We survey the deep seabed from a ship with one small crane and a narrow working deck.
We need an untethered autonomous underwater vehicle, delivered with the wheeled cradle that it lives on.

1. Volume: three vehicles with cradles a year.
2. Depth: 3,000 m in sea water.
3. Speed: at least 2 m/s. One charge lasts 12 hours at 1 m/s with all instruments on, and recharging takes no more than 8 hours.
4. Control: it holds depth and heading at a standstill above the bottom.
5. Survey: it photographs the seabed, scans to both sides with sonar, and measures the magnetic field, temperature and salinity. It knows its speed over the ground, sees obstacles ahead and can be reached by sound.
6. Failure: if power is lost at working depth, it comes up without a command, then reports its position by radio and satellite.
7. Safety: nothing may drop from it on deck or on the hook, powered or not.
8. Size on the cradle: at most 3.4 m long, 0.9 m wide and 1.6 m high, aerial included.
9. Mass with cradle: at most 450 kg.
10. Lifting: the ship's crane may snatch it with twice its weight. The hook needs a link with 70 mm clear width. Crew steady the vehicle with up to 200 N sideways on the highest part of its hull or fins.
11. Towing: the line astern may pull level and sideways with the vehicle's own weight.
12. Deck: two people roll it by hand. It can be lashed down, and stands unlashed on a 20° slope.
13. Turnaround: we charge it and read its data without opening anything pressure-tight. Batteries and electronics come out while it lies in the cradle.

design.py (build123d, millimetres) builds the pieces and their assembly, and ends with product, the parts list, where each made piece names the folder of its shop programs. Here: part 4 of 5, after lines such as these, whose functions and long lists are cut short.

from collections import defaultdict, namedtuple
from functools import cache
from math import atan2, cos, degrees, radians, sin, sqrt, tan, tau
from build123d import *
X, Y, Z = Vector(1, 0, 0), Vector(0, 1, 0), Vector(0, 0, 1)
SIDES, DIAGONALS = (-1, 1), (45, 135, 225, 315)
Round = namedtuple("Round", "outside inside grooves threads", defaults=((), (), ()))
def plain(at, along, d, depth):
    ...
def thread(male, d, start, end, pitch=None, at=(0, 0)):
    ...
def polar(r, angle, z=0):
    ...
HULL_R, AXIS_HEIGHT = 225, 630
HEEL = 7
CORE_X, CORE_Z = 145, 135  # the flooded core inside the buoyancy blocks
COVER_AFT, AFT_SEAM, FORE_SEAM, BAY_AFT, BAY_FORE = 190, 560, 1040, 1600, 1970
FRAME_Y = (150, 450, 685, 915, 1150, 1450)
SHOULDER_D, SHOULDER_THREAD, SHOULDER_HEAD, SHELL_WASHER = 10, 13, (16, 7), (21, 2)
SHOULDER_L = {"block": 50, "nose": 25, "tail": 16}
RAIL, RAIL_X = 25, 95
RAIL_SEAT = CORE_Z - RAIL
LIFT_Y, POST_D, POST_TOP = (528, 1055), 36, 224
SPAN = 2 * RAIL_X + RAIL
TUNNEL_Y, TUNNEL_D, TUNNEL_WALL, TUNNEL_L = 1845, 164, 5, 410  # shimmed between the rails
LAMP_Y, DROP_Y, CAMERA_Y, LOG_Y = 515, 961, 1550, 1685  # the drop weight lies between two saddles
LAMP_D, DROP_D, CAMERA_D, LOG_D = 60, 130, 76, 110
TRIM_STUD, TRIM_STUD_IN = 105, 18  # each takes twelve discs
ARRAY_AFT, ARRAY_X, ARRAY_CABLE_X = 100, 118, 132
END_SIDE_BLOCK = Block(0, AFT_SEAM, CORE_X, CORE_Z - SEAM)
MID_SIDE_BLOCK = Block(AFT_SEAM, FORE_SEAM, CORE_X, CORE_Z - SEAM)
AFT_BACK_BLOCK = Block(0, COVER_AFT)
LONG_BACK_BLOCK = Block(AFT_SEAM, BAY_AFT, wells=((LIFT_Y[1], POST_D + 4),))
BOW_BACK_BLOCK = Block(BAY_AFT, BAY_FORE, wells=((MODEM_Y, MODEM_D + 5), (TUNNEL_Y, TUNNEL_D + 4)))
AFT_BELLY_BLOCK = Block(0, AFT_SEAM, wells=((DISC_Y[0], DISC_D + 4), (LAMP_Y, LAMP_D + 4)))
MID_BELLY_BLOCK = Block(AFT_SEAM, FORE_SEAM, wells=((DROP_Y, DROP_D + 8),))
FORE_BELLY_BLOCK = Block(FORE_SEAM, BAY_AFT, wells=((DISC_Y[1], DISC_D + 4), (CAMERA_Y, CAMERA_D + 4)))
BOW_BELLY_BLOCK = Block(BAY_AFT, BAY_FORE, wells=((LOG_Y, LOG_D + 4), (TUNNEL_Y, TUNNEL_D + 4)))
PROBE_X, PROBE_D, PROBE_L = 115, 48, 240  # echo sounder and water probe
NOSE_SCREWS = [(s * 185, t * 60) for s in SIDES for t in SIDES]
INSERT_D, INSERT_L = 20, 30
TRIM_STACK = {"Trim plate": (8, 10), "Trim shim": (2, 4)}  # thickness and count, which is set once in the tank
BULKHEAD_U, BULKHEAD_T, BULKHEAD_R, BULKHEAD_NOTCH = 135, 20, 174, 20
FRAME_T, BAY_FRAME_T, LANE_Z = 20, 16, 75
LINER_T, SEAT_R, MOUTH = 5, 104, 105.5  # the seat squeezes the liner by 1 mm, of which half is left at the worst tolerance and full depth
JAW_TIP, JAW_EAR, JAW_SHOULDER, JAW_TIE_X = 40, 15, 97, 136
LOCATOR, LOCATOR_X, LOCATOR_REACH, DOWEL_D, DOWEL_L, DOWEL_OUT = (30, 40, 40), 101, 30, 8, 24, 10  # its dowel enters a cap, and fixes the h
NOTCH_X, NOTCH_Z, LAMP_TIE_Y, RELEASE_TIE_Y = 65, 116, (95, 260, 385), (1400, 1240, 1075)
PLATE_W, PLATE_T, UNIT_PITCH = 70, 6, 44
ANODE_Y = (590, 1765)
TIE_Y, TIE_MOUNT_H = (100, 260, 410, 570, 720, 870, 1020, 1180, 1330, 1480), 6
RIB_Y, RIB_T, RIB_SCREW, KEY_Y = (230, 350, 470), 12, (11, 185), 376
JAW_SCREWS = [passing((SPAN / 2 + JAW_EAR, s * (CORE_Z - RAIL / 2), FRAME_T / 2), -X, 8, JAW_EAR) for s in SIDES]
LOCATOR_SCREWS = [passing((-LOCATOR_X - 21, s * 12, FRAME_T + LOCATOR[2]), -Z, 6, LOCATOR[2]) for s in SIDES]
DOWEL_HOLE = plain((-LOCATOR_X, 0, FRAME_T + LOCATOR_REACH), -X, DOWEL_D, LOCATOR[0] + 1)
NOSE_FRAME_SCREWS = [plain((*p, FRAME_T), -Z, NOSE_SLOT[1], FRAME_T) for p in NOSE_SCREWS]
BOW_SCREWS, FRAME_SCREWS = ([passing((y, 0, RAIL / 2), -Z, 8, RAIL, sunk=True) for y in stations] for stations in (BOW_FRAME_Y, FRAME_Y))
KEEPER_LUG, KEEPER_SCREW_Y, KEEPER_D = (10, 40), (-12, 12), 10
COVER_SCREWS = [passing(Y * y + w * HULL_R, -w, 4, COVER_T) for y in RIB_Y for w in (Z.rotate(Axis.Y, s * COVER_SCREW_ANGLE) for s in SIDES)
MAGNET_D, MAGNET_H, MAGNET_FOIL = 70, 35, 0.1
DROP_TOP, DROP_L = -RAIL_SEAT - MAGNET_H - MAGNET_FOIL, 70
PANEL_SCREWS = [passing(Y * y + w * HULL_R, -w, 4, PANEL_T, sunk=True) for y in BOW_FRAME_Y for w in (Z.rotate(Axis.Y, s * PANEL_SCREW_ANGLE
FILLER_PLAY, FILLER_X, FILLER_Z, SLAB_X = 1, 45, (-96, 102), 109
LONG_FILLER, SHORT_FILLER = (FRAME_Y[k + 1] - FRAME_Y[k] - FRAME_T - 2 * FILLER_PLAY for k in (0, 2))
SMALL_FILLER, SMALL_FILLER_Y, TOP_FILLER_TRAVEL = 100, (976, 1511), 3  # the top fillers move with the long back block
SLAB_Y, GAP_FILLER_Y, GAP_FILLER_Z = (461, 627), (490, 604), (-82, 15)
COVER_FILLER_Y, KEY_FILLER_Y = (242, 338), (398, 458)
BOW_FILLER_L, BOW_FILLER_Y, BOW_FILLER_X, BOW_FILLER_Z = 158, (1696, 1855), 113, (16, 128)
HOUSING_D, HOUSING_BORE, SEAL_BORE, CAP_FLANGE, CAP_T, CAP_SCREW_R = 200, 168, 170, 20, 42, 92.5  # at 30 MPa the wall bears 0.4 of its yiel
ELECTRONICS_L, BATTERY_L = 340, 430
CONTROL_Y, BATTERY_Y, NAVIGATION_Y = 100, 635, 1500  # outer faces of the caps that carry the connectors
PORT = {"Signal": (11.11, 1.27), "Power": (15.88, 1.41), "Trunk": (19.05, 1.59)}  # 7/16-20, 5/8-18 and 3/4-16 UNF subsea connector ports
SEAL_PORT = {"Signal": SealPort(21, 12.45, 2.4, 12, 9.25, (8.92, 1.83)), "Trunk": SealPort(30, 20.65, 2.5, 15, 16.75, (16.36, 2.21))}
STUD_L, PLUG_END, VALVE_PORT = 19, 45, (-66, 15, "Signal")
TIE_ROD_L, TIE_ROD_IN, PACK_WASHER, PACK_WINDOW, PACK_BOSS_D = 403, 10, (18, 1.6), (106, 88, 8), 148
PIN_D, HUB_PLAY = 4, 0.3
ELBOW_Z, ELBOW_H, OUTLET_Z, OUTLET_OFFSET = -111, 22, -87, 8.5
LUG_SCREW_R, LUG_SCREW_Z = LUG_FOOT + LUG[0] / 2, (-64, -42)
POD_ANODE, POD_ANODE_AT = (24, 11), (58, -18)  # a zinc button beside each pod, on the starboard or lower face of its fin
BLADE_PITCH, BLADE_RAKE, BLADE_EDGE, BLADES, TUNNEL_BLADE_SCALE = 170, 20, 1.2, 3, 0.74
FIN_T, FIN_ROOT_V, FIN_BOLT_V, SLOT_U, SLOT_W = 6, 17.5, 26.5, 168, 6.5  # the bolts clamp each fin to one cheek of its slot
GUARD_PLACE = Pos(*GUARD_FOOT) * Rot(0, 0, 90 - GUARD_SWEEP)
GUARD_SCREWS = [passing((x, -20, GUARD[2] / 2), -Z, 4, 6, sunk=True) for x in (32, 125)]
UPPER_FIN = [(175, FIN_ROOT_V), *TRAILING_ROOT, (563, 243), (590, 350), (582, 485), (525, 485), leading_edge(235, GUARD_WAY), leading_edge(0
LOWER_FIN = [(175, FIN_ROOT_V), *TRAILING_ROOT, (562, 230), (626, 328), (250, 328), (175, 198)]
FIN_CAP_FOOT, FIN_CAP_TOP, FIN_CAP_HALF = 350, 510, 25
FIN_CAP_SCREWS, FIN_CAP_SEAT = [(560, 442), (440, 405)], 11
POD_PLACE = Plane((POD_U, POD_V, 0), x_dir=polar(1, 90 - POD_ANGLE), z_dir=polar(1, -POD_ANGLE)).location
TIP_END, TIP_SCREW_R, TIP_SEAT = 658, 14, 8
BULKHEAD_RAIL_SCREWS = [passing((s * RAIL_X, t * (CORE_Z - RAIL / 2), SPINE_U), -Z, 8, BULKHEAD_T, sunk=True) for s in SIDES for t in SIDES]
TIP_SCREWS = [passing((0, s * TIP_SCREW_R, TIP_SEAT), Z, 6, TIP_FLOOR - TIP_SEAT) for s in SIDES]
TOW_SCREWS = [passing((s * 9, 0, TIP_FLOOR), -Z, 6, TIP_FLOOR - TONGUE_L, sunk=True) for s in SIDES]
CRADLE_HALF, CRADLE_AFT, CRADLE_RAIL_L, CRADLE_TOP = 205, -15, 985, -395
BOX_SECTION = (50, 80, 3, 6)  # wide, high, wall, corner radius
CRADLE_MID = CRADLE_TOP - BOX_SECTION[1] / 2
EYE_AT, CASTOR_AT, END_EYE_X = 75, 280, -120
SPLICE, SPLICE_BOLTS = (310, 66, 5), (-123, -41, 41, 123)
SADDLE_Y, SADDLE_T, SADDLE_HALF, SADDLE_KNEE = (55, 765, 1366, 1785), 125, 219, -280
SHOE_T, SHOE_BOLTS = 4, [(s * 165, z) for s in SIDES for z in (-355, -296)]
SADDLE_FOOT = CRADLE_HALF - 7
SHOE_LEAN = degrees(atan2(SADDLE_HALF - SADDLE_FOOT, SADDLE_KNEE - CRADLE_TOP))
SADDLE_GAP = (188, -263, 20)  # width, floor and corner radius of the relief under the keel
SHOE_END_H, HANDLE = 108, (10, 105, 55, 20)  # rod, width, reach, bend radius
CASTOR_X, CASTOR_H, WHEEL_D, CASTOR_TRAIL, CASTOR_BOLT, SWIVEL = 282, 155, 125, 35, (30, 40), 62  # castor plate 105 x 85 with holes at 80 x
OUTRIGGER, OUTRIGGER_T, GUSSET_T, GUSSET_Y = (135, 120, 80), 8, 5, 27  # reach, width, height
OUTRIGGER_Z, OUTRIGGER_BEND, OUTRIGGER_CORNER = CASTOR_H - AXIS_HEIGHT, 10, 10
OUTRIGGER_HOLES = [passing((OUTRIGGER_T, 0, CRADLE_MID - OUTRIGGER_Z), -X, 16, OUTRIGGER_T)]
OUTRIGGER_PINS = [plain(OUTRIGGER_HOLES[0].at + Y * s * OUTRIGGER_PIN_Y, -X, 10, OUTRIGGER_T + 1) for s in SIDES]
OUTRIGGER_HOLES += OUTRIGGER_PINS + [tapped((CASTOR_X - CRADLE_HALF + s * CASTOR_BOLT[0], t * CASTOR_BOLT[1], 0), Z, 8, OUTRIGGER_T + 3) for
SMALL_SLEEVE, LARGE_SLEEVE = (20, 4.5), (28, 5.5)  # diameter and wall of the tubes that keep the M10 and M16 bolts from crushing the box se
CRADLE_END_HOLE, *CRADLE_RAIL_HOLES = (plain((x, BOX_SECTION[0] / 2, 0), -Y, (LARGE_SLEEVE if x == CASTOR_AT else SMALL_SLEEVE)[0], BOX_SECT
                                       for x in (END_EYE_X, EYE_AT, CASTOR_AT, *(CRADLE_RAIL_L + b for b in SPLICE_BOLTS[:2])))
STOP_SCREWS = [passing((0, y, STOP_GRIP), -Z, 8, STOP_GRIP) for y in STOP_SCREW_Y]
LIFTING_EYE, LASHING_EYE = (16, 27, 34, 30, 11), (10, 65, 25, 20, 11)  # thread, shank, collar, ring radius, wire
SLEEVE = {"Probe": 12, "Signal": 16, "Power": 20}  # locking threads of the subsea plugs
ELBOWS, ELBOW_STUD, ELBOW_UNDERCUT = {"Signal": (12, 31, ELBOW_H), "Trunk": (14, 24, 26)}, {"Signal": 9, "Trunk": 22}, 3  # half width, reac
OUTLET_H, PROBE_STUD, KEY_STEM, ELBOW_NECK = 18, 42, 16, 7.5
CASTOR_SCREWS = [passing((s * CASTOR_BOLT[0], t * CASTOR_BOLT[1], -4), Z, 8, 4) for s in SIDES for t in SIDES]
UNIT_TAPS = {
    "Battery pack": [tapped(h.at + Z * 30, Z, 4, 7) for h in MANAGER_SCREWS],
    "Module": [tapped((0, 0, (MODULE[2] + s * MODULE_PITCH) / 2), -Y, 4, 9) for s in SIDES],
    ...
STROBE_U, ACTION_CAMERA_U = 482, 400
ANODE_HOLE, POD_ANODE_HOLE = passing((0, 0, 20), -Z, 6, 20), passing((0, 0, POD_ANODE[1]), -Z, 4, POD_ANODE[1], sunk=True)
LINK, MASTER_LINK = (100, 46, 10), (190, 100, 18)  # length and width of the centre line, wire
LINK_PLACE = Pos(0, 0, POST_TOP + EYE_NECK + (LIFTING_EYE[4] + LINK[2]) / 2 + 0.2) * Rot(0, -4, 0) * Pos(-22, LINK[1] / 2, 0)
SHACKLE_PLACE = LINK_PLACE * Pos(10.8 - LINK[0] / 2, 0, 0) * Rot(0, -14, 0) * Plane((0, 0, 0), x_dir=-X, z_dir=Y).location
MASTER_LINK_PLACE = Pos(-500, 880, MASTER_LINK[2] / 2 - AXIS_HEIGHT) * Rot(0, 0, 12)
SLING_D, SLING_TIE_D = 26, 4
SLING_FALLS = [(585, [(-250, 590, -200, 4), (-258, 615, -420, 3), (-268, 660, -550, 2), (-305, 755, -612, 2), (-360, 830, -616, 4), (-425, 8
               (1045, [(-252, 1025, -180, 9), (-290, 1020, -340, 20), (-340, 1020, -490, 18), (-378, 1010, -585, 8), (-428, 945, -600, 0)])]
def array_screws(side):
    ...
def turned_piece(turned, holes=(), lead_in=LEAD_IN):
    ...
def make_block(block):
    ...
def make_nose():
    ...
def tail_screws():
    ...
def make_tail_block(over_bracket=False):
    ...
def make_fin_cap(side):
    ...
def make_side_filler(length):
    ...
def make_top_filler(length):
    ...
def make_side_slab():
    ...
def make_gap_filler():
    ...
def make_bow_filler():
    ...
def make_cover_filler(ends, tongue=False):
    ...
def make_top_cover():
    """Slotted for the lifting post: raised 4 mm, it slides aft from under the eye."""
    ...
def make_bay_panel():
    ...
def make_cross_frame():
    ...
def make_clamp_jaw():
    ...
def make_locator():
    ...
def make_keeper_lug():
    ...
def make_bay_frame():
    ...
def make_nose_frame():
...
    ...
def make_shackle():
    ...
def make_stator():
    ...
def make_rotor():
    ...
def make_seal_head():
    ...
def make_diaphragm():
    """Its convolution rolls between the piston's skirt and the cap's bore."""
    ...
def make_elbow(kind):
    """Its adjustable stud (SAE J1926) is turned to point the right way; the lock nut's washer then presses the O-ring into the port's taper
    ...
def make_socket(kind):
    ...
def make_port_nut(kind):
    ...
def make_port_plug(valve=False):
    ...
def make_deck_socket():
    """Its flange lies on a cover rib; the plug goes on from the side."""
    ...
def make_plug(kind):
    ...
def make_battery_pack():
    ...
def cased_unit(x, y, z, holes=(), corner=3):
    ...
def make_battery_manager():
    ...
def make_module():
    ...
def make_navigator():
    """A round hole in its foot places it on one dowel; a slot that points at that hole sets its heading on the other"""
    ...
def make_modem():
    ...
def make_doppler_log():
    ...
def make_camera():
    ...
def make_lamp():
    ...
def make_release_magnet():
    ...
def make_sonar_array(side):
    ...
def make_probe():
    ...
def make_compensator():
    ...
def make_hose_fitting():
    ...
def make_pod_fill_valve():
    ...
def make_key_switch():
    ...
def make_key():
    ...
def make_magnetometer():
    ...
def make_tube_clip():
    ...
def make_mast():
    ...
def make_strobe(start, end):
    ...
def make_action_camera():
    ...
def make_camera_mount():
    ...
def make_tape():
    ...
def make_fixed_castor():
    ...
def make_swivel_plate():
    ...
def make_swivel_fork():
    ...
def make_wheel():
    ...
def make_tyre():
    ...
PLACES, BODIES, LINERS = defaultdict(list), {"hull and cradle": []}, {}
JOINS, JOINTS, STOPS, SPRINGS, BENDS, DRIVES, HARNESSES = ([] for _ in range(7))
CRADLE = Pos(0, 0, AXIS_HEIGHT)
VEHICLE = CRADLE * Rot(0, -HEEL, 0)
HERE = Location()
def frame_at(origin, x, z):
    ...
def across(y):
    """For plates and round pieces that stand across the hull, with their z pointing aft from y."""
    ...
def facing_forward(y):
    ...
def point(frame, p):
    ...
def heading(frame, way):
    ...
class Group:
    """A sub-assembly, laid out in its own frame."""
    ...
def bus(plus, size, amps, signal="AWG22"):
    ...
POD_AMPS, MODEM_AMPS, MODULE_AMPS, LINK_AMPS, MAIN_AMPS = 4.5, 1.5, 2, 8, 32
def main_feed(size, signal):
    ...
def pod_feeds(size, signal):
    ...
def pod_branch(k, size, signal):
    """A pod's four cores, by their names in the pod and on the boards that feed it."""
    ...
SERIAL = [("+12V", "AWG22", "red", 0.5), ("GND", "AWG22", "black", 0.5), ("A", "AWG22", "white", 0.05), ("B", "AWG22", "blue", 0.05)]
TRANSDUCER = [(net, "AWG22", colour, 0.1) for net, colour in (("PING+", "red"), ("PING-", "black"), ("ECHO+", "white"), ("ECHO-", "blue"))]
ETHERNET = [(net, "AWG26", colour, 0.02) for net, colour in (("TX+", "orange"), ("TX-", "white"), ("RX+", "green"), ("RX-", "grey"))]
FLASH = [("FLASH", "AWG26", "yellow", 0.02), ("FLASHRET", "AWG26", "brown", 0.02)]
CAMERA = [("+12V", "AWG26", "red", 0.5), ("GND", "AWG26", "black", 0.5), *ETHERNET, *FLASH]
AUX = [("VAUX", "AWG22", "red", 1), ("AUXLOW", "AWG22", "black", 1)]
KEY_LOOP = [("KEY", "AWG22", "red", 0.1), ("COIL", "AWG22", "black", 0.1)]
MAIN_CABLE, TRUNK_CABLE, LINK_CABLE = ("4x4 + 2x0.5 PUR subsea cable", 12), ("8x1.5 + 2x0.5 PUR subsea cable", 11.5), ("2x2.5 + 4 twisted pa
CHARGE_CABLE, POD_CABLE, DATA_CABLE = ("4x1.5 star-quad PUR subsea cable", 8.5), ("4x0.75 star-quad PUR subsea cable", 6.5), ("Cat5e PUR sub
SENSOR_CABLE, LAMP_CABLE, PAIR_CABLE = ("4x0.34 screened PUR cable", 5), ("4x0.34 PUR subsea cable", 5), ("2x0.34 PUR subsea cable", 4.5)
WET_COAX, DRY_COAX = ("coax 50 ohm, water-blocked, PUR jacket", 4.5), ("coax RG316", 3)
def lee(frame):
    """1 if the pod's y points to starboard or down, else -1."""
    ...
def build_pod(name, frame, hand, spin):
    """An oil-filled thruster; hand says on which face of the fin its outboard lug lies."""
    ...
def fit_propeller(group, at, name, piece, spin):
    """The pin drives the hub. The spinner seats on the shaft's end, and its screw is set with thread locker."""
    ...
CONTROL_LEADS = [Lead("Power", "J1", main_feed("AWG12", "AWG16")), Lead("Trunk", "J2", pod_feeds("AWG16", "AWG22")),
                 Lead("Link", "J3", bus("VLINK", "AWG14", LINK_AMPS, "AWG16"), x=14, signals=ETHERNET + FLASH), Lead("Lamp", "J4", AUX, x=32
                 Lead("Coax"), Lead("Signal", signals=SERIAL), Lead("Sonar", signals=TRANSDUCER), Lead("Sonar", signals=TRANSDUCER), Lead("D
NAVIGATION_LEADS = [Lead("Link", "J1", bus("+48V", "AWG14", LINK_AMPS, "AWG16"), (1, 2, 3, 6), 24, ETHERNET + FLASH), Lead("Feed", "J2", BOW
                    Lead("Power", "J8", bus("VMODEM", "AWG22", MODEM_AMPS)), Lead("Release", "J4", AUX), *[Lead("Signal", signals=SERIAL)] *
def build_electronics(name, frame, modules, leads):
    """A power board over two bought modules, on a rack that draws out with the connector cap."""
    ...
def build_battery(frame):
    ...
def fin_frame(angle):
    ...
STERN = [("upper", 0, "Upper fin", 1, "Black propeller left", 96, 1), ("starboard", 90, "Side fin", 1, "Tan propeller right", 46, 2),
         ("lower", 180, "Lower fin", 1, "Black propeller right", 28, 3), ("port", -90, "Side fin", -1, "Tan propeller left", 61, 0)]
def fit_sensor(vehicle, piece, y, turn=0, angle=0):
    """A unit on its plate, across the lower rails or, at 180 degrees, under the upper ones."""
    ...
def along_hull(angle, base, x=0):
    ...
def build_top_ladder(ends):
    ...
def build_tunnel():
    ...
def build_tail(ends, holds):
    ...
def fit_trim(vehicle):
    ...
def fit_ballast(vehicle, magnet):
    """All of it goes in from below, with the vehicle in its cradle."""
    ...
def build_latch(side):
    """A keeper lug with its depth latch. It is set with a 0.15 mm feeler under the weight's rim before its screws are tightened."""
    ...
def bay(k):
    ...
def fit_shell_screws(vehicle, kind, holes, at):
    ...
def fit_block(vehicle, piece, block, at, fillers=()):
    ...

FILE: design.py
def fit_skin(vehicle, switch):
    """Gives the belly blocks that lie in the saddles."""
    keel = [("Short top filler", Rot(0, 180, 0) * Pos(0, bay(2), FILLER_Z[1] + FILLER_PLAY))]  # the same filler lies over and under the battery
    belly = [fit_block(vehicle, piece, block, along_hull(180, CORE_Z), keel if block == MID_BELLY_BLOCK else ()) for piece, block in (
        ("Aft belly block", AFT_BELLY_BLOCK), ("Mid belly block", MID_BELLY_BLOCK), ("Fore belly block", FORE_BELLY_BLOCK), ("Bow belly block", BOW_BELLY_BLOCK))]
    for s in SIDES:
        side = along_hull(90 * s, CORE_X)
        aft, mid, *fore = ((kind + " side filler", Pos(0, bay(k), 0) * Rot(0, 0, 90 - 90 * s) * across(length / 2))
                           for k, kind, length in ((0, "Long", LONG_FILLER), (2, "Short", SHORT_FILLER), (3, "Short", SHORT_FILLER), (4, "Long", LONG_FILLER)))
        slab_at = frame_at((s * SLAB_X, sum(SLAB_Y) / 2, (LANE_Z + FILLER_Z[0]) / 2), Y, X * s)  # a flat one, where the battery's cables cross
        gap_at = across(GAP_FILLER_Y[1]) if s > 0 else facing_forward(GAP_FILLER_Y[0])
        fit_block(vehicle, "End side block", END_SIDE_BLOCK, side, [aft, ("Side slab", slab_at), ("Gap filler", gap_at)])
        fit_block(vehicle, "End side block", END_SIDE_BLOCK, side * Pos(BAY_AFT, 0, 0) * Rot(0, 0, 180), fore)
        fit_block(vehicle, "Mid side block", MID_SIDE_BLOCK, side, [mid])
    nose = Group("nose", VEHICLE * facing_forward(BAY_FORE))
    foam = nose.put("Nose")
    for p in NOSE_SCREWS:
        nose.put("Nose insert", Pos(*p), -Z, 35, glue=foam)
    vehicle.take(nose, Y, 260)
    fit_shell_screws(vehicle, "nose", NOSE_FRAME_SCREWS, across(BAY_FORE))
    tops = [(kind + " top filler", Pos(0, y, FILLER_Z[1] + FILLER_PLAY)) for y, kind in ((bay(2), "Short"), (bay(4), "Long"), *((y, "Small") for y in SMALL_FILLER_Y))]
    for piece, block, fillers in (("Aft back block", AFT_BACK_BLOCK, ()), ("Long back block", LONG_BACK_BLOCK, tops), ("Bow back block", BOW_BACK_BLOCK, ())):
        fit_block(vehicle, piece, block, along_hull(0, CORE_Z), fillers)
    for s in SIDES:
        panel = Group(f"bay panel {len(PLACES['Bay panel']) + 1} with its fillers", VEHICLE)
        sheet = panel.put("Bay panel", Rot(0, s * 90, 0))
        for y in BOW_FILLER_Y:
            panel.put("Bow filler", Pos(0, y, 0) * Rot(0, 0, 90 - 90 * s) * across(BOW_FILLER_L / 2), X * -s, glue=sheet)
        vehicle.take(panel, X * s, 120)
        vehicle.screws("Sunk screw M4x14", PANEL_SCREWS, Rot(0, s * 90, 0))
    for angle in (0, 90, 180, -90):
        at = Rot(0, angle, 0) * frame_at((0, 0, 0), -Y, Z)
        vehicle.put("Upper port tail block" if angle < 0 else "Tail block", at, heading(at, Y + Z), 250)
        for kind, hole in zip(("tail", "block"), tail_screws()):
            fit_shell_screws(vehicle, kind, [hole], at)
    tip = Group("tail tip with its eye", VEHICLE * facing_forward(-TIP_END))
    tip.put("Tail tip")
    tip.put("Towing eye", frame_at((0, 0, 0), X, Y), -Z, 30)
    tip.screws("Sunk screw M6x20", TOW_SCREWS)
    vehicle.take(tip, -Y, 60)
    vehicle.screws("Cap screw M6x40", TIP_SCREWS, facing_forward(-TIP_END))
    for y in LIFT_Y:
        eye = vehicle.put("Lifting eye", frame_at((0, y, POST_TOP), Y, Z), Z, 35)
        link = vehicle.copy("Lifting link", Pos(0, y, 0) * LINK_PLACE)
        shackle = vehicle.copy("Shackle", Pos(0, y, 0) * SHACKLE_PLACE)
        vehicle.steps[-1]["put"] += [link, shackle]
        JOINS.extend([[link, eye, "linked"], [shackle, link, "linked"]])
    for piece, (_, fore) in (("Cover filler", COVER_FILLER_Y), ("Key filler", KEY_FILLER_Y)):
        vehicle.put(piece, across(fore), Z, 130, rests=["Upper rail-1", "Starboard upper rail-1"])
    vehicle.steps.append({"put": [vehicle.copy("Top cover")], "path": [point(Rot(0, -HEEL, 0), move) for move in (Z * 4, Y * -80, Z * 100)]})
    vehicle.screws("Button screw M4x10", COVER_SCREWS)
    vehicle.put("Magnetic key", Pos(0, KEY_Y, HULL_R + 1), magnet=switch)

    upper = fin_frame(0)
    vehicle.put("Cable guard", upper * GUARD_PLACE, heading(upper * GUARD_PLACE, Y), 30)
    vehicle.screws("Sunk screw M4x16", GUARD_SCREWS, upper * GUARD_PLACE)
    halves = [vehicle.put("Port fin cap", upper, -X, 30), vehicle.put("Starboard fin cap", upper, X, 30)]
    vehicle.screws("Cap screw M6x30", [plain((*p, FIN_CAP_SEAT), -Z, 6, 0) for p in FIN_CAP_SCREWS], upper)
    vehicle.step([vehicle.copy("Nut M6", upper * frame_at((*p, -FIN_CAP_SEAT), X, -Z)) for p in FIN_CAP_SCREWS], X, 20)
    strobe = vehicle.step([vehicle.copy(piece, Pos(0, -STROBE_U, FIN_CAP_TOP)) for piece in ("Strobe base", "Strobe lens")], Z, 40)
    JOINS.extend([[strobe[0], halves[0], "glue"], [*strobe, "glue"]])
    # The action camera has its own cell, and comes off before a deep dive
    mount = vehicle.put("Camera mount", Pos(0, -ACTION_CAMERA_U, FIN_CAP_TOP), glue=halves)
    vehicle.put("Action camera", Pos(0, -ACTION_CAMERA_U, FIN_CAP_TOP + 22))
    tape = vehicle.copy("Tape", upper)
    vehicle.steps.append({"put": [tape], "in_place": "wound"})
    JOINS.append([tape, halves[0], "glue"])
    return belly


def tie_mounts(group, places, out, way, cable):
    """Mounts screwed into a face; gives where the cable is tied to each."""
    mounts = group.step([group.copy("Tie mount", frame_at(p, way, out)) for p in places], out, 15)
    return [(mount, Vector(p) + Vector(out) * (TIE_MOUNT_H + cable[1] / 2 + 0.25), way) for mount, p in zip(mounts, places)]


def lay_cables(vehicle, ends, holds, control, battery, navigation, box):
    main_ties = tie_mounts(vehicle, [(JAW_TIE_X, y, JAW_SHOULDER) for y in FRAME_Y[:2]], Z, Y, MAIN_CABLE)  # unplugged, this cable comes off with the jaws
    link_ties = tie_mounts(vehicle, [(-SPAN / 2, y, CORE_Z - RAIL / 2) for y in TIE_Y], -X, Y, LINK_CABLE)
    aft, cell, fore, pods = ([vehicle.plug(*port) for port in ports] for ports in (control, battery, navigation, box))
    last = pods[-1]["on"]
    for name, angle, _, hand, _, _, port in STERN:
        side = -hand * OUTLET_OFFSET
        *notch, bend = ((fin_frame(angle) * Pos(*p)).position for p in ((425, 115, side), (411, 80, side), (240, 45, 5 * side)))
        vehicle.wire(name + " pod cable", last, ends[name], pods[port], [*notch, *holds[name], bend], bus("VPOD", "0.75 mm2", POD_AMPS, "0.75 mm2"), POD_CABLE,
                     "pod cable" if hand > 0 else None)

    def on_edge(fin, at, a, b, share, cable):
        """Bonded to the edge of a fin that runs from a to b, with the fin on its left."""
        along = Vector(b) - Vector(a)
        return fin, (at * Pos(Vector(a) + along * share + along.normalized().cross(Z) * (cable[1] / 2 + 0.2))).position, heading(at, along)

    def in_notch(side, cable):
        return holds["bulkhead"], (0, -BULKHEAD_U, side * (BULKHEAD_R - BULKHEAD_NOTCH + cable[1] / 2 + 0.7)), Y - Z * side * 0.7

    data_notch, key_notch = ((holds[y], (-NOTCH_X, y + shift, NOTCH_Z + cable[1] / 2 + 0.4), way)
                             for y, cable, way, shift in zip(FRAME_Y, (DATA_CABLE, PAIR_CABLE), (-Y, Y), (2 - FRAME_T / 2, 0)))
    on_plate = holds["camera"], (0, CAMERA_Y - 30, PLATE_T - RAIL_SEAT + PAIR_CABLE[1] / 2 + 0.6), -X - Y * 0.3
    guard = [(0, -490, 488), *(on_edge(holds["Upper fin"], fin_frame(0), *UPPER_FIN[-2:], share, WET_COAX) for share in (0.1, 0.54, 0.98)), in_notch(1, WET_COAX)]
    keel_edge = [on_edge(holds["Lower fin"], fin_frame(180), *LOWER_FIN[-2:], share, SENSOR_CABLE) for share in (0.55, 0.9)]
    for name, a, b, via, cores, cable in (
        ("battery cable", aft[0], cell[0], [(56, 20, 46), (92, 0, 75), (130, 25, 104), *main_ties, (128, 495, 102), (58, 548, 48)], main_feed("4 mm2", "0.5 mm2"), MAIN_CABLE),
        ("trunk cable", aft[1], ends["trunk"], [(8, -15, 72)], pod_feeds("1.5 mm2", "0.5 mm2"), TRUNK_CABLE),
        ("link cable", aft[2], fore[0], [(-24, 20, 50), (-70, -2, 72), (-116, 25, 102), *link_ties, (-114, 1565, 112), (-80, 1590, 80), (-54, 1575, 48)],
         bus("VLINK>+48V", "2.5 mm2", LINK_AMPS, "AWG26") + ETHERNET + FLASH, LINK_CABLE),
        ("lamp cable", aft[3], ends["lamp"], [(-46, 22, 25), (-60, 0, -25), (-72, 10, -95), *holds["lamp"], (-66, 460, -124)], AUX + FLASH, LAMP_CABLE),
        ("antenna lead", ends["antenna"], aft[4], [*guard, (30, -55, 112), (60, -18, 40), (58, 12, -28)], None, WET_COAX),
        ("magnetometer cable", ends["magnetometer"], aft[5], [(0, -212, -335), *keel_edge, in_notch(-1, SENSOR_CABLE), (4, -70, -115), (14, 0, -50)], SERIAL, SENSOR_CABLE),
        ("starboard array cable", ends["starboard array"], aft[6], [(126, 105, -98), (95, 50, -85), (40, 5, -75), (-6, 20, -50)], TRANSDUCER, SENSOR_CABLE),
        ("port array cable", ends["port array"], aft[7], [(-132, 105, -95), (-125, 50, -65), (-90, 18, -50), (-56, 30, -42)], TRANSDUCER, SENSOR_CABLE),
        ("deck data cable", ends["Deck data socket"], aft[8], [(-12, 210, 135), (-50, 195, 121), data_notch, (-72, 95, 98), (-78, 45, 72), (-74, 22, 45)], ETHERNET, DATA_CABLE),
        ("charge cable", ends["Charge socket"], cell[1], [(-4, 495, 90), (-12, 535, 45)], bus("CHARGE", "1.5 mm2", 10, "1.5 mm2"), CHARGE_CABLE),
        ("key cable", ends["key"], cell[2], [(-10, 380, 135), (-50, 410, 120), key_notch, (-62, 500, 100), (-50, 548, 50)], KEY_LOOP, PAIR_CABLE),
        ("bow pod cable", ends["bow"], fore[1], [(-9, 1750, 72), (-14, 1650, 52)], pod_branch(1, "0.75 mm2", "0.75 mm2"), POD_CABLE),
        ("modem cable", fore[2], ends["modem"], [(8, 1597, 66)], bus("VMODEM", "0.75 mm2", MODEM_AMPS, "0.75 mm2"), POD_CABLE),
        ("release cable", fore[3], ends["release"], [(62, 1570, 30), (82, 1555, -15), (70, 1530, -80), on_plate, (-40, 1505, -97), (-66, 1455, -116), *holds["release"], (-48, 1015, -124)],
         AUX, PAIR_CABLE),
        ("water probe cable", fore[4], ends["Water probe"], [(-70, 1650, -28), (-PROBE_X, 1800, 0)], SERIAL, SENSOR_CABLE),
        ("Doppler log cable", fore[5], ends["log"], [(-8, 1610, -66)], SERIAL, SENSOR_CABLE),
        ("echo sounder cable", fore[6], ends["Echo sounder"], [(40, 1650, -20), (PROBE_X, 1800, 0)], SERIAL, SENSOR_CABLE),
        ("camera cable", fore[7], ends["camera"], [(46, 1580, -44), (28, 1600, -68), (5, 1585, -89)], CAMERA, DATA_CABLE),
    ):
        vehicle.wire(name, last, a, b, via, cores, cable)

def build_vehicle():
    vehicle, ends, holds = Group("vehicle", VEHICLE), {}, {}
    keel = [along_hull(180, CORE_Z - RAIL / 2, -s * RAIL_X) for s in SIDES]
    vehicle.step([vehicle.copy(piece, at) for piece, at in zip(("Lower rail", "Starboard lower rail"), keel)], Z, 0)
    holds.update({y: vehicle.copy("Cross frame", across(y + FRAME_T / 2)) for y in FRAME_Y})
    vehicle.step([*holds.values(), vehicle.copy("Bay frame", across(BAY_AFT + BAY_FRAME_T)), vehicle.copy("Nose frame", across(BAY_FORE))], Z, 40)
    for at, screws in zip(keel, (BOW_SCREWS + FRAME_SCREWS, BOW_SCREWS)):
        vehicle.screws("Sunk screw M8x40", screws, at)
    for key, stations, way, cable in (("lamp", LAMP_TIE_Y, Y, LAMP_CABLE), ("release", RELEASE_TIE_Y, -Y, PAIR_CABLE)):
        holds[key] = tie_mounts(vehicle, [(RAIL / 2 - RAIL_X, y, RAIL / 2 - CORE_Z) for y in stations], X, way, cable)
    for at in (across(FRAME_Y[0] + FRAME_T / 2), across(FRAME_Y[2] + FRAME_T / 2), frame_at((0, FRAME_Y[5] - FRAME_T / 2, 0), X, Y)):
        locator = Group(f"locator {len(PLACES['Locator']) + 1} with its dowel", VEHICLE * at)
        locator.put("Housing dowel", frame_at(DOWEL_HOLE.at + X * DOWEL_OUT, Y, -X), X, 20, press=locator.put("Locator"))
        vehicle.take(locator, heading(at, Z), 20)
        vehicle.screws("Cap screw M6x55", LOCATOR_SCREWS, at)
    for s, piece in zip(SIDES, ("Water probe", "Echo sounder")):
        at = Pos(s * PROBE_X, 0, 0)
        probe = vehicle.put(piece, at * facing_forward(BAY_FORE), Y, 70)
        vehicle.put("Nut M16", at * across(BAY_FORE - FRAME_T), -Y, 50)
        ends[piece] = vehicle.plug("Probe", probe, VEHICLE * at * across(BAY_FORE - PROBE_STUD))
        for y in ANODE_Y:
            vehicle.put("Anode", Pos(s * RAIL_X, y, -RAIL_SEAT))
            vehicle.screws("Cap screw M6x30", [ANODE_HOLE], Pos(s * RAIL_X, y, -RAIL_SEAT))
        side = "starboard" if s > 0 else "port"
        array = vehicle.put(side.capitalize() + " sonar array", HERE, X * s)
        vehicle.screws("Cap screw M8x35", array_screws(s))
        ends[side + " array"] = vehicle.end(array, "mould", (s * ARRAY_CABLE_X, ARRAY_AFT + 20, -CORE_Z), Z)
        vehicle.take(build_latch(s), -Z, 60)
        vehicle.screws("Cap screw M5x35", [plain((s * SPAN / 2, DROP_Y + y, RAIL / 2 - CORE_Z), X * -s, 5, 0) for y in KEEPER_SCREW_Y])
    fit_trim(vehicle)
    ends["log"] = fit_sensor(vehicle, "Doppler log", LOG_Y, -90)
    ends["camera"], holds["camera"] = fit_sensor(vehicle, "Survey camera", CAMERA_Y, 90), f"Sensor plate-{len(PLACES['Sensor plate'])}"
    for key, piece, y, d, angle in (("lamp", "Lamp", LAMP_Y, LAMP_D - 4, 210), ("release", "Release magnet", DROP_Y, MAGNET_D, 125)):
        ends[key] = vehicle.end(fit_sensor(vehicle, piece, y)["on"], "mould", polar(d / 2, angle, -125) + Y * y, polar(1, angle))
    vehicle.put("Magnet foil", Pos(0, DROP_Y, DROP_TOP), -Z, glue=ends["release"]["on"])

    top, switch = build_top_ladder(ends)
    ends["key"] = vehicle.end(switch, "mould", (0, KEY_Y, HULL_R - 55), -Z)
    vehicle.take(top, Z, 80)
    for s, screws in zip(SIDES, (BOW_SCREWS + FRAME_SCREWS, BOW_SCREWS)):
        vehicle.screws("Sunk screw M8x40", screws, along_hull(0, CORE_Z - RAIL / 2, s * RAIL_X))
    tunnel, ends["bow"] = build_tunnel()
    vehicle.take(tunnel, Z, 360)
    for t in SIDES:
        vehicle.step([vehicle.copy("Tunnel shim", frame_at((s * TUNNEL_D / 2, TUNNEL_Y, t * (CORE_Z - RAIL / 2)), Y, X * s)) for s in SIDES], Z * t, 100)
    vehicle.screws("Cap screw M4x30", [plain((s * SPAN / 2, TUNNEL_Y, t * (CORE_Z - RAIL / 2)), X * -s, 4, 0) for s in SIDES for t in SIDES])
    tail, box = build_tail(ends, holds)
    vehicle.take(tail, -Y, 130)
    vehicle.screws("Sunk screw M8x40", BULKHEAD_RAIL_SCREWS, across(0))
    for name, angle, _, hand, _, spin, _ in STERN:  # each pod slides into its fin and turns until its lugs lie on it
        at = fin_frame(angle) * POD_PLACE
        pod, ends[name] = build_pod(name, VEHICLE * at, hand, spin)
        vehicle.take(pod, heading(at, Z), 215, turn={"at": point(pod.frame, (0, 0, 0)), "axis": heading(pod.frame, Z), "angle": 60 * hand})
        vehicle.screws("Button screw M6x14", [plain((s * LUG_SCREW_R, -s * hand * FIN_T / 2, z), Y * s * hand, 6, 0) for s in SIDES for z in LUG_SCREW_Z], at)
        face = lee(pod.frame)
        seat = at * frame_at((-face * hand * POD_ANODE_AT[0], face * FIN_T / 2, POD_ANODE_AT[1]), X, Y * face)
        vehicle.put("Pod anode", seat, heading(seat, Z), 40)
        vehicle.screws("Sunk screw M4x16", [POD_ANODE_HOLE], seat)

    housings = [build_electronics("control", VEHICLE * facing_forward(CONTROL_Y), ("Radio module", "Sonar processor"), CONTROL_LEADS),
                build_battery(VEHICLE * facing_forward(BATTERY_Y)),
                build_electronics("navigation", VEHICLE * across(NAVIGATION_Y), ("Inertial navigator", "Mission computer"), NAVIGATION_LEADS)]
    for housing, _ in housings:
        vehicle.take(housing, X, 300)
    for y in FRAME_Y:
        vehicle.put("Clamp jaw", across(y + FRAME_T / 2), X, 120, clamp=LINERS[y])
        vehicle.screws("Cap screw M8x55", JAW_SCREWS, across(y + FRAME_T / 2))
    lay_cables(vehicle, ends, holds, *(ports for _, ports in housings), box)

    belly = fit_skin(vehicle, switch)
    for name, angle, _, _, piece, spin, _ in STERN:
        fit_propeller(vehicle, fin_frame(angle) * POD_PLACE, name, piece, spin)
    fit_ballast(vehicle, ends["release"]["on"])
    return vehicle, belly


def build_castor(name, at, swivel):
    """An outrigger with its castor; x points outboard from the cradle's side."""
    leg = Group(name + " outrigger", CRADLE * at)
    angle = leg.put("Outrigger")
    for s in SIDES:
        leg.put("Gusset", frame_at((OUTRIGGER_T, s * GUSSET_Y, OUTRIGGER_T), X, -Y), X + Z, 30, weld=angle)
    top, wheel = Pos(CASTOR_X - CRADLE_HALF, 0, 0), name + " wheel"
    if swivel is None:
        carrier, fork_at, trail, parts = "hull and cradle", top, 0, [leg.copy("Fixed castor", top)]
    else:
        carrier, fork_at, trail = name + " fork", top * Rot(0, 0, swivel), CASTOR_TRAIL
        parts = [leg.copy("Swivel plate", top), leg.copy("Swivel fork", fork_at, carrier)]
        JOINTS.append({"name": name + " swivel", "type": "hinge", "on": "hull and cradle", "moves": carrier, "at": point(leg.frame * top, (0, 0, -14)), "axis": [0, 0, 1]})
    axle, kind = fork_at * frame_at((0, -trail, WHEEL_D / 2 - CASTOR_H), Y, X), "Fixed" if swivel is None else "Swivel"
    leg.step([*parts, leg.copy(kind + " wheel", axle, wheel), leg.copy(kind + " tyre", axle, wheel)], -Z, 30)
    for h in CASTOR_SCREWS:  # in from the side, past the wheel
        screw = leg.copy("Cap screw M8x12", top * Plane(h.at, z_dir=-Z).location)
        leg.steps.append({"put": [screw], "path": [[0, 0, -14], [0, 80 * heading(leg.frame, Y * h.at.Y)[1], 0]]})
    JOINTS.append({"name": wheel, "type": "hinge", "on": carrier, "moves": wheel, "at": point(leg.frame * axle, (0, 0, 0)), "axis": heading(leg.frame * axle, Z)})
    return leg


def fit_member(group, piece, at, holes, **joins):
    """A length of box section, with a sleeve welded into each bolt hole and dressed flush."""
    member = group.put(piece, at, heading(at, X), **joins)
    for h in holes:
        group.put("Large sleeve" if h.d == LARGE_SLEEVE[0] else "Small sleeve", at * Plane(h.at, z_dir=h.along).location, heading(at, Y), weld=member)
    return member


def build_cradle():
    """Two MIG-welded halves, spliced amidships."""
    cradle, wide, middle = Group("cradle", CRADLE), BOX_SECTION[0], CRADLE_AFT + CRADLE_RAIL_L
    ends = [Pos(0, middle, CRADLE_MID) * Rot(0, 0, a) * Pos(0, -CRADLE_RAIL_L, 0) for a in (0, 180)]
    for name, end, stations in zip(("aft", "fore"), ends, (SADDLE_Y[:2], SADDLE_Y[2:])):
        half = Group(name + " cradle half", CRADLE)
        beam = fit_member(half, "Cradle end", end * Pos(0, wide / 2, 0), [CRADLE_END_HOLE])
        rails = [fit_member(half, "Cradle rail", end * frame_at((s * (CRADLE_HALF - wide / 2), 0, 0), Y, Z * s), CRADLE_RAIL_HOLES, weld=beam) for s in SIDES]
        for y in stations:
            if y != SADDLE_Y[0]:
                half.put("Cross member", Pos(0, y, CRADLE_MID), Z, 90, weld=rails)
            cheeks = [half.put("Shoe cheek", across(y + s * (SADDLE_T + SHOE_T) / 2 + SHOE_T / 2), weld=beam if (y, s) == (SADDLE_Y[0], -1) else rails) for s in SIDES]
            for a in (0, 180):
                at = Pos(0, y, CRADLE_TOP) * Rot(0, 0, a) * Pos(SADDLE_FOOT + 0.4, 0, 0) * Rot(0, SHOE_LEAN, 0) * frame_at((0, 0, 0), Y, X)
                plate = half.put("Shoe end", at, polar(1, a), 30, weld=cheeks)
                half.put("Handle", at * Pos(0, SHOE_END_H - 10, SHOE_T), polar(1, a), 30, weld=plate)
        cradle.take(half, Y, 40)

    def bolt_through(piece, nut, at, grip):
        cradle.put(piece, at, heading(at, Z), grip + 30)
        cradle.put(nut, at * frame_at((0, 0, -grip), X, -Z), heading(at, -Z), 28)

    for s in SIDES:
        at = frame_at((s * CRADLE_HALF, middle, CRADLE_MID), Y, X * s)
        cradle.put("Splice plate", at, X * s, 20)
        for x in SPLICE_BOLTS:
            bolt_through("Bolt M10x70", "Nut M10", at * Pos(x, 0, SPLICE[2]), wide + SPLICE[2])
    for name, end in zip(("aft", "fore"), ends):
        bolt_through("Lashing eye", "Nut M10", end * frame_at((END_EYE_X, 0, 0), Z, -Y), wide)
        for s in SIDES:
            bolt_through("Lashing eye", "Nut M10", end * frame_at((s * CRADLE_HALF, EYE_AT, 0), Z, X * s), wide)
            at = frame_at((s * CRADLE_HALF, point(end, (0, CASTOR_AT, 0))[1], OUTRIGGER_Z), X * s, Z)
            cradle.take(build_castor(f"{name} {'starboard' if s > 0 else 'port'}", at, SWIVEL + 90 * (1 - s) if name == "fore" else None), X * s, 60)
            for h in OUTRIGGER_PINS:
                cradle.put("Spring pin", at * frame_at(h.at, Y, X), X * s, 140, press=f"Outrigger-{len(PLACES['Outrigger'])}")
            bolt_through("Bolt M16x80", "Nut M16", at * frame_at(OUTRIGGER_HOLES[0].at, Y, X), wide + OUTRIGGER_T)
    saddles = []
    for y in SADDLE_Y:
        saddles.append(cradle.put("Saddle", across(y + SADDLE_T / 2), Z, 130))
        for p in SHOE_BOLTS:
            bolt_through("Bolt M8x150", "Nut M8", across(y - SADDLE_T / 2 - SHOE_T) * Pos(*p), SADDLE_T + 2 * SHOE_T)
    stop_at = Pos(0, TUNNEL_Y, SADDLE_GAP[1])
    cradle.put("Hull stop", stop_at)
    cradle.screws("Cap screw M8x55", STOP_SCREWS, stop_at)
    return cradle, saddles


def build_all():
    cradle, saddles = build_cradle()
    vehicle, belly = build_vehicle()
    cradle.take(vehicle, Z, 300)
    JOINS.extend([block, saddle, "rests"] for block, saddle in zip(belly, saddles))
    cradle.put("Master link", MASTER_LINK_PLACE)
    return cradle.steps


def slings():
    """Each round sling hangs doubled from its shackle, over the port side, to the master link on the deck. A cable tie seizes its two parts there."""
    for y, (lie, fall) in zip(LIFT_Y, SLING_FALLS):
        for s in SIDES:
            shift = Y * s * SLING_D / 2
            over = [polar(HULL_R + SLING_D / 2 + 1, a) for a in (148, 164, 180)]
            way = [point(VEHICLE * Pos(0, y, 0) * SHACKLE_PLACE, (50, 0, 0)), *(point(CRADLE, Vector(p.X, lie, p.Y) + shift * 1.6) for p in over),
                   *(point(CRADLE, Vector(p) + shift - X * s * spread) for *p, spread in fall)]
            yield {"d": SLING_D, "finish": "#17702f fabric", "through": [["hull and cradle", p] for p in way]}
        before, tied, end = (Vector(p[:3]) for p in fall[-3:])
        section = CRADLE * frame_at(tied, (end - before).cross(Z), end - before)
        loop = [point(section, (SLING_D * cos(k * tau / 8), SLING_D / 2 * sin(k * tau / 8) - SLING_TIE_D / 2, 0)) for k in range(9)]
        yield {"d": SLING_TIE_D, "finish": "white plastic", "through": [["hull and cradle", p] for p in loop]}


# ================================================================ Parts list
ALLOY, SHEET_ALLOY, STAINLESS, STEEL = "aluminium 6061-T6", "aluminium 5052-H32", "stainless steel 316", "mild steel S235"
STRONG_ALLOY, TITANIUM = "aluminium 7075-T6", "titanium grade 2"
YELLOW, GREY, LIGHT_GREY, ANODISED, BRIGHT = "#f2c618 paint", "#7d8280 paint", "#9d9c8e paint", "#7b7867 anodised aluminium", "anodised aluminium"


def made(name, material, finish, **more):
    return {"folder": name.lower().replace(" ", "_"), "material": material, "finish": finish, **more}


def buoyancy(name):
    return made(name, "foam", YELLOW)


def unit(name, finish, grams, **more):
    return {"bought": name, "finish": finish, "grams": grams, **more}


def a4(name):
    return {"bought": name, "material": STAINLESS, "finish": "stainless steel"}


def taps(kind):
    return [{"male": False, "d": h.tap, "pitch": h.pitch, "from": h.at, "to": h.at + h.along * h.thread} for h in UNIT_TAPS[kind]]


def shell_screw(kind, grams):
    seat = SHELL_WASHER[1] - SHOULDER_L[kind]
    return unit(f"shoulder screw ISO 7379 {SHOULDER_D} x {SHOULDER_L[kind]}, M8, with locking patch and captive wide washer, stainless A4", "stainless steel", grams,
                threads=[thread(True, 8, seat, seat - SHOULDER_THREAD)])


def stud(kind, length):
    return thread(True, PORT[kind][0], 0, -length, PORT[kind][1])


def adjustable_stud(kind):
    return [thread(True, PORT[kind][0], *ends, PORT[kind][1]) for ends in ((ELBOW_NECK, 0), (-ELBOW_UNDERCUT, -ELBOW_STUD[kind]))]


def nut_thread(kind):
    return thread(False, PORT[kind][0], 0, 6, PORT[kind][1])


# Subsea connectors for 300 bar: shell and contacts. Within a cable's reach, ports that differ in voltage or pin order have different contact patterns or keyways, so no plug enters a port that would harm it.
INSERTS = {"Signal": ("Signal", "4 contacts 10 A"), "Data": ("Signal", "Ethernet, 8 contacts"), "Coax": ("Signal", "coaxial 50 ohm to 3 GHz"), "Probe": ("Probe", "miniature, 4 contacts 3 A"),
           "Power": ("Power", "6 contacts 25 A"), "Trunk": ("Power", "10 contacts 10 A"), "Link": ("Power", "2 contacts 20 A and 4 data pairs"), "Feed": ("Power", "4 contacts 25 A"),
           "Release": ("Signal", "2 contacts 10 A"), "Lamp": ("Signal", "5 contacts 5 A"), "Sonar": ("Signal", "6 contacts 5 A"), "Thruster": ("Signal", "4 contacts 10 A, alternate keyway")}
POD_CONNECTOR = "right-angle subsea connector, 4 contacts 10 A, with adjustable SAE J1926 stud 7/16-20, lock nut, O-ring and plug"
TRUNK_CONNECTOR = "right-angle subsea connector, 10 contacts 10 A, with adjustable SAE J1926 stud 3/4-16, lock nut, O-ring and plug"
PROBE_THREADS = [thread(True, 16, 0, -PROBE_STUD), thread(True, SLEEVE["Probe"], -PROBE_STUD - 6, -PROBE_STUD - 20, 1.5)]


def bulkhead_socket(kind):
    shell, contacts = INSERTS[kind]
    size, grams = {"Signal": ("7/16-20", 40), "Power": ("5/8-18", 70)}[shell]
    return unit(f"subsea bulkhead connector, {contacts}, {size}, with its O-ring", "stainless steel", grams, threads=[stud(shell, STUD_L), thread(True, SLEEVE[shell], 6, 20, 1.5)])


def moulded_plug(kind):
    shell, contacts = INSERTS[kind]
    return unit(f"moulded subsea plug, {contacts}, with locking sleeve", "#b02a20 plastic", {"Probe": 14, "Signal": 20, "Power": 35}[shell], threads=[thread(False, SLEEVE[shell], 6, 22, 1.5)])


def deck_socket(contacts):
    sleeve = {"male": True, "d": SLEEVE["Power"], "pitch": 1.5, "from": [26, 15, 0], "to": [40, 15, 0]}
    return unit(f"flanged subsea socket, {contacts}, moulded on its cable", "black plastic", 90, threads=[*taps("Deck socket"), sleeve])


def copies(name, shape):
    return [at * shape for at in PLACES[name]]


def thrust(seconds, upper, lower, port, starboard, bow=0):
    return {"move": {"upper": upper, "lower": -lower, "port": port, "starboard": -starboard, "bow": bow}, "seconds": seconds, "steady": True}


if __name__ == "__main__":
    order = build_all()
    assembly = Compound(children=[
        *copies("End side block", make_block(END_SIDE_BLOCK)),  # End side block
        *copies("Mid side block", make_block(MID_SIDE_BLOCK)),  # Mid side block
        *copies("Aft back block", make_block(AFT_BACK_BLOCK)),  # Aft back block
        *copies("Long back block", make_block(LONG_BACK_BLOCK)),  # Long back block
        *copies("Bow back block", make_block(BOW_BACK_BLOCK)),  # Bow back block
        *copies("Aft belly block", make_block(AFT_BELLY_BLOCK)),  # Aft belly block
        *copies("Mid belly block", make_block(MID_BELLY_BLOCK)),  # Mid belly block
        *copies("Fore belly block", make_block(FORE_BELLY_BLOCK)),  # Fore belly block
        *copies("Bow belly block", make_block(BOW_BELLY_BLOCK)),  # Bow belly block
        *copies("Long side filler", make_side_filler(LONG_FILLER)),  # Long side filler
        *copies("Short side filler", make_side_filler(SHORT_FILLER)),  # Short side filler
        *copies("Long top filler", make_top_filler(LONG_FILLER)),  # Long top filler
        *copies("Short top filler", make_top_filler(SHORT_FILLER)),  # Short top filler
        *copies("Small top filler", make_top_filler(SMALL_FILLER)),  # Small top filler
        *copies("Side slab", make_side_slab()),  # Side slab
        *copies("Gap filler", make_gap_filler()),  # Gap filler
        *copies("Bow filler", make_bow_filler()),  # Bow filler
        *copies("Cover filler", make_cover_filler(COVER_FILLER_Y, True)),  # Cover filler
        *copies("Key filler", make_cover_filler(KEY_FILLER_Y)),  # Key filler
        *copies("Nose", make_nose()),  # Nose
        *copies("Tail block", make_tail_block()),  # Tail block
        *copies("Upper port tail block", make_tail_block(True)),  # Upper port tail block
        *copies("Port fin cap", make_fin_cap(1)),  # Port fin cap
        *copies("Starboard fin cap", make_fin_cap(-1)),  # Starboard fin cap
        *copies("Top cover", make_top_cover()),  # Top cover
        *copies("Bay panel", make_bay_panel()),  # Bay panel
        *copies("Cross frame", make_cross_frame()),  # Cross frame
        *copies("Clamp jaw", make_clamp_jaw()),  # Clamp jaw
        *copies("Locator", make_locator()),  # Locator
        *copies("Keeper lug", make_keeper_lug()),  # Keeper lug
        *copies("Bay frame", make_bay_frame()),  # Bay frame
        *copies("Nose frame", make_nose_frame()),  # Nose frame
        *copies("Upper rail", make_rail(True, -1)),  # Upper rail
        *copies("Lower rail", make_rail(False, -1)),  # Lower rail
        *copies("Starboard upper rail", make_rail(True, 1)),  # Starboard upper rail
        *copies("Starboard lower rail", make_rail(False, 1)),  # Starboard lower rail
        *copies("Sensor plate", make_sensor_plate()),  # Sensor plate
        *copies("Cover rib", make_cover_rib()),  # Cover rib
        *copies("Tail bulkhead", make_tail_bulkhead()),  # Tail bulkhead
        *copies("Tail spine", make_tail_spine()),  # Tail spine
        *copies("Upper fin", make_upper_fin()),  # Upper fin
        *copies("Lower fin", make_lower_fin()),  # Lower fin
        *copies("Cable guard", make_cable_guard()),  # Cable guard
        *copies("Tunnel", make_tunnel()),  # Tunnel
        *copies("Tunnel strut", make_tunnel_strut()),  # Tunnel strut
        *copies("Blank cap", make_blank_cap()),  # Blank cap
        *copies("Connector cap", make_connector_cap()),  # Connector cap
        *copies("Battery cap", make_battery_cap()),  # Battery cap
        *copies("Side fin", make_side_fin()),  # Side fin
        *copies("Fin bracket", make_fin_bracket()),  # Fin bracket
        *copies("Tail tip", make_tail_tip()),  # Tail tip
        *copies("Towing eye", make_towing_eye()),  # Towing eye
        *copies("Lifting beam", make_lifting_beam()),  # Lifting beam
        *copies("Back bar", make_back_bar()),  # Back bar
        *copies("Lifting post", make_lifting_post()),  # Lifting post
        *copies("Trim plate", make_trim_plate(TRIM_STACK["Trim plate"][0])),  # Trim plate
        *copies("Trim shim", make_trim_plate(TRIM_STACK["Trim shim"][0])),  # Trim shim
        *copies("Trim disc", make_trim_disc()),  # Trim disc
        *copies("Drop weight", make_drop_weight()),  # Drop weight
        *copies("Magnet foil", make_magnet_foil()),  # Magnet foil
        *copies("Latch barrel", make_latch_barrel()),  # Latch barrel
        *copies("Latch plunger", make_latch_plunger()),  # Latch plunger
        *copies("Release spring", make_release_spring()),  # Release spring
        *copies("Pod tube", make_pod_tube()),  # Pod tube
        *copies("Pod lug", make_pod_lug()),  # Pod lug
        *copies("Rear carrier", make_rear_carrier()),  # Rear carrier
        *copies("Rear cone", make_rear_cone()),  # Rear cone
        *copies("Bearing retainer", make_bearing_retainer()),  # Bearing retainer
        *copies("Front carrier", make_front_carrier()),  # Front carrier
        *copies("Vented cap", make_vented_cap()),  # Vented cap
        *copies("Piston", make_piston()),  # Piston
        *copies("Piston stem", make_piston_stem()),  # Piston stem
        *copies("Slip washer", make_slip_washer()),  # Slip washer
        *copies("Board insulator", make_board_insulator()),  # Board insulator
        *copies("Piston spring", make_piston_spring()),  # Piston spring
        *copies("Shaft", make_shaft()),  # Shaft
        *copies("Spinner", make_spinner()),  # Spinner
        *copies("Black propeller right", make_propeller(1)),  # Black propeller right
        *copies("Black propeller left", make_propeller(-1)),  # Black propeller left
        *copies("Tan propeller right", make_propeller(1)),  # Tan propeller right
        *copies("Tan propeller left", make_propeller(-1)),  # Tan propeller left
        *copies("Tunnel propeller", make_propeller(1, TUNNEL_BLADE_SCALE)),  # Tunnel propeller
        *copies("Electronics tube", make_pressure_tube(ELECTRONICS_L)),  # Electronics tube
        *copies("Battery tube", make_pressure_tube(BATTERY_L)),  # Battery tube
        *copies("Pack spacer", make_pack_spacer()),  # Pack spacer
        *copies("Pack plate", make_pack_plate()),  # Pack plate
        *copies("Rack", make_rack()),  # Rack
        *copies("Rack ring", make_rack_ring()),  # Rack ring
        *copies("Junction box", make_junction_box()),  # Junction box
        *copies("Box lid", make_box_lid()),  # Box lid
        *copies("Driver board", make_driver_board()),  # Driver board
        *copies("Junction board", make_junction_board()),  # Junction board
        *copies("Power board", make_power_board()),  # Power board
        *copies("Cradle rail", make_cradle_rail()),  # Cradle rail
        *copies("Cradle end", make_cradle_end()),  # Cradle end
        *copies("Cross member", make_cross_member()),  # Cross member
        *copies("Small sleeve", make_sleeve(*SMALL_SLEEVE)),  # Small sleeve
        *copies("Large sleeve", make_sleeve(*LARGE_SLEEVE)),  # Large sleeve
        *copies("Shoe cheek", make_shoe_cheek()),  # Shoe cheek
        *copies("Shoe end", make_shoe_end()),  # Shoe end
        *copies("Handle", make_handle()),  # Handle
        *copies("Splice plate", make_splice_plate()),  # Splice plate
        *copies("Outrigger", make_outrigger()),  # Outrigger
        *copies("Gusset", make_gusset()),  # Gusset
        *copies("Saddle", make_saddle()),  # Saddle
        *copies("Hull stop", make_hull_stop()),  # Hull stop
        *copies("Stator", make_stator()),  # Stator
        *copies("Rotor", make_rotor()),  # Rotor
        *copies("Seal head", make_seal_head()),  # Seal head
        *copies("Seal seat", ring(13, 23.04, 7)),  # Seal seat
        *copies("Diaphragm", make_diaphragm()),  # Diaphragm
        *copies("Clamp liner", ring(HOUSING_D, HOUSING_D + 2 * LINER_T, FRAME_T)),  # Clamp liner
        *copies("Pod connector", make_elbow("Signal")),  # Pod connector
        *copies("Pod lock nut", make_port_nut("Signal")),  # Pod lock nut
        *copies("Pod port ring", make_o_ring(*SEAL_PORT["Signal"].ring)),  # Pod port ring
        *copies("Trunk connector", make_elbow("Trunk")),  # Trunk connector
        *copies("Trunk lock nut", make_port_nut("Trunk")),  # Trunk lock nut
        *copies("Trunk port ring", make_o_ring(*SEAL_PORT["Trunk"].ring)),  # Trunk port ring
        *copies("Signal socket", make_socket("Signal")),  # Signal socket
        *copies("Power socket", make_socket("Power")),  # Power socket
        *copies("Trunk socket", make_socket("Power")),  # Trunk socket
        *copies("Link socket", make_socket("Power")),  # Link socket
        *copies("Data socket", make_socket("Signal")),  # Data socket
        *copies("Coax socket", make_socket("Signal")),  # Coax socket
        *copies("Feed socket", make_socket("Power")),  # Feed socket
        *copies("Release socket", make_socket("Signal")),  # Release socket
        *copies("Lamp socket", make_socket("Signal")),  # Lamp socket
        *copies("Sonar socket", make_socket("Signal")),  # Sonar socket
        *copies("Thruster socket", make_socket("Signal")),  # Thruster socket
        *copies("Signal plug", make_plug("Signal")),  # Signal plug
        *copies("Power plug", make_plug("Power")),  # Power plug
        *copies("Trunk plug", make_plug("Power")),  # Trunk plug
        *copies("Link plug", make_plug("Power")),  # Link plug
        *copies("Data plug", make_plug("Signal")),  # Data plug
        *copies("Coax plug", make_plug("Signal")),  # Coax plug
        *copies("Feed plug", make_plug("Power")),  # Feed plug
        *copies("Release plug", make_plug("Signal")),  # Release plug
        *copies("Lamp plug", make_plug("Signal")),  # Lamp plug
        *copies("Sonar plug", make_plug("Signal")),  # Sonar plug
        *copies("Thruster plug", make_plug("Signal")),  # Thruster plug
        *copies("Probe plug", make_plug("Probe")),  # Probe plug
        *copies("Blanking plug", make_plug("Power")),  # Blanking plug
        *copies("Charge socket", make_deck_socket()),  # Charge socket
        *copies("Deck data socket", make_deck_socket()),  # Deck data socket
        *copies("Relief valve", make_port_plug(True)),  # Relief valve
        *copies("Port plug", make_port_plug()),  # Port plug
        *copies("Signal nut", make_port_nut("Signal")),  # Signal nut
        *copies("Power nut", make_port_nut("Trunk")),  # Power nut
        *copies("Battery pack", make_battery_pack()),  # Battery pack
        *copies("Battery manager", make_battery_manager()),  # Battery manager
        *copies("Radio module", make_module()),  # Radio module
        *copies("Sonar processor", make_module()),  # Sonar processor
        *copies("Inertial navigator", make_navigator()),  # Inertial navigator
        *copies("Mission computer", make_module()),  # Mission computer
        *copies("Leak probe", cased_unit(centred(24), centred(10), (0, 6))),  # Leak probe
        *copies("Acoustic modem", make_modem()),  # Acoustic modem
        *copies("Doppler log", make_doppler_log()),  # Doppler log
        *copies("Survey camera", make_camera()),  # Survey camera
        *copies("Lamp", make_lamp()),  # Lamp
        *copies("Release magnet", make_release_magnet()),  # Release magnet
        *copies("Port sonar array", make_sonar_array(-1)),  # Port sonar array
        *copies("Starboard sonar array", make_sonar_array(1)),  # Starboard sonar array
        *copies("Echo sounder", make_probe()),  # Echo sounder
        *copies("Water probe", make_probe()),  # Water probe
        *copies("Magnetometer", make_magnetometer()),  # Magnetometer
        *copies("Tube clip", make_tube_clip()),  # Tube clip
        *copies("Antenna mast", make_mast()),  # Antenna mast
        *copies("Strobe base", make_strobe(0, 14)),  # Strobe base
        *copies("Strobe lens", make_strobe(14, 36)),  # Strobe lens
        *copies("Action camera", make_action_camera()),  # Action camera
        *copies("Camera mount", make_camera_mount()),  # Camera mount
        *copies("Tape", make_tape()),  # Tape
        *copies("Compensator", make_compensator()),  # Compensator
        *copies("Hose fitting", make_hose_fitting()),  # Hose fitting
        *copies("Fill valve", make_hose_fitting()),  # Fill valve
        *copies("Pod fill valve", make_pod_fill_valve()),  # Pod fill valve
        *copies("Key switch", make_key_switch()),  # Key switch
        *copies("Magnetic key", make_key()),  # Magnetic key
        *copies("Anode", cased_unit(centred(25), centred(70), (0, 20), [ANODE_HOLE], 8)),  # Anode
        *copies("Pod anode", turned_piece(Round([(POD_ANODE[0], 0), (POD_ANODE[0] - 6, POD_ANODE[1])]), [POD_ANODE_HOLE])),  # Pod anode
        *copies("Tunnel shim", ring(4.1, 8, 0.5)),  # Tunnel shim
        *copies("Spring pin", make_pin(10, -16, 0)),  # Spring pin
        *copies("Nose insert", ring(8, INSERT_D, INSERT_L)),  # Nose insert
        *copies("Tie mount", make_tie_mount()),  # Tie mount

        *copies("Rack spacer", make_board_spacer(3)),  # Rack spacer
        *copies("Box spacer", make_board_spacer(6)),  # Box spacer
        *copies("Lifting eye", make_eye_bolt(*LIFTING_EYE)),  # Lifting eye
        *copies("Lifting link", make_link(*LINK)),  # Lifting link
        *copies("Shackle", make_shackle()),  # Shackle
        *copies("Lashing eye", make_eye_bolt(*LASHING_EYE)),  # Lashing eye
        *copies("Master link", make_link(*MASTER_LINK)),  # Master link
        *copies("Fixed castor", make_fixed_castor()),  # Fixed castor
        *copies("Swivel plate", make_swivel_plate()),  # Swivel plate
        *copies("Swivel fork", make_swivel_fork()),  # Swivel fork
        *copies("Fixed wheel", make_wheel()),  # Fixed wheel
        *copies("Fixed tyre", make_tyre()),  # Fixed tyre
        *copies("Swivel wheel", make_wheel()),  # Swivel wheel
        *copies("Swivel tyre", make_tyre()),  # Swivel tyre
        *copies("Bearing 6201 inner", ring(12, 18.4, 10)),  # Bearing 6201 inner
        *copies("Bearing 6201 outer", ring(19, 32, 10)),  # Bearing 6201 outer
        *copies("Bearing 6901 inner", ring(12, 15.8, 6)),  # Bearing 6901 inner
        *copies("Bearing 6901 outer", ring(16.4, 24, 6)),  # Bearing 6901 outer
        *copies("Shaft clip", make_shaft_clip()),  # Shaft clip
        *copies("Drive pin", make_pin(PIN_D, 0, 24)),  # Drive pin
        *copies("Housing dowel", make_pin(DOWEL_D, 0, DOWEL_L)),  # Housing dowel
        *copies("Navigator dowel", make_pin(4, 0, 8)),  # Navigator dowel
        *copies("Oil plug", make_screw("Sunk screw", 5, 10)),  # Oil plug
        *copies("Bleed screw", make_screw("Sunk screw", 5, 16)),  # Bleed screw
        *copies("Tie rod", make_pin(6, -TIE_ROD_L, 0)),  # Tie rod
        *copies("Trim stud", make_pin(10, -TRIM_STUD, 0)),  # Trim stud
        *copies("Wide washer M6", ring(6.4, *PACK_WASHER)),  # Wide washer M6
        *copies("O ring 15.5x2.5", make_o_ring(15.5, 2.5)),  # O ring 15.5x2.5
        *copies("O ring 144x3.5", make_o_ring(144, 3.5)),  # O ring 144x3.5
        *copies("O ring 161x3.5", make_o_ring(161, 3.5)),  # O ring 161x3.5
        *copies("O ring 164x3.5", make_o_ring(164, 3.5)),  # O ring 164x3.5
        *copies("O ring 37x1.5", make_o_ring(37, 1.5)),  # O ring 37x1.5
        *copies("O ring 80x2", make_o_ring(80, 2)),  # O ring 80x2
        *copies("Nut M5", make_nut(5)),  # Nut M5
        *copies("Nut M6", make_nut(6)),  # Nut M6
        *copies("Nut M8", make_nut(8)),  # Nut M8
        *copies("Nut M10", make_nut(10)),  # Nut M10
        *copies("Nut M16", make_nut(16)),  # Nut M16
        *copies("Bolt M8x150", make_screw("Bolt", 8, 150)),  # Bolt M8x150
        *copies("Bolt M10x70", make_screw("Bolt", 10, 70)),  # Bolt M10x70
        *copies("Bolt M10x130", make_screw("Bolt", 10, 130)),  # Bolt M10x130
        *copies("Bolt M16x80", make_screw("Bolt", 16, 80)),  # Bolt M16x80
        *copies("Button screw M4x10", make_screw("Button screw", 4, 10)),  # Button screw M4x10
        *copies("Button screw M6x14", make_screw("Button screw", 6, 14)),  # Button screw M6x14
        *copies("Button screw M6x16", make_screw("Button screw", 6, 16)),  # Button screw M6x16
        *copies("Cap screw M3x6", make_screw("Cap screw", 3, 6)),  # Cap screw M3x6
        *copies("Cap screw M3x8", make_screw("Cap screw", 3, 8)),  # Cap screw M3x8
        *copies("Cap screw M4x30", make_screw("Cap screw", 4, 30)),  # Cap screw M4x30
        *copies("Cap screw M4x35", make_screw("Cap screw", 4, 35)),  # Cap screw M4x35
        *copies("Cap screw M5x12", make_screw("Cap screw", 5, 12)),  # Cap screw M5x12
        *copies("Cap screw M5x16", make_screw("Cap screw", 5, 16)),  # Cap screw M5x16
        *copies("Cap screw M5x20", make_screw("Cap screw", 5, 20)),  # Cap screw M5x20
        *copies("Cap screw M5x35", make_screw("Cap screw", 5, 35)),  # Cap screw M5x35
        *copies("Cap screw M6x16", make_screw("Cap screw", 6, 16)),  # Cap screw M6x16
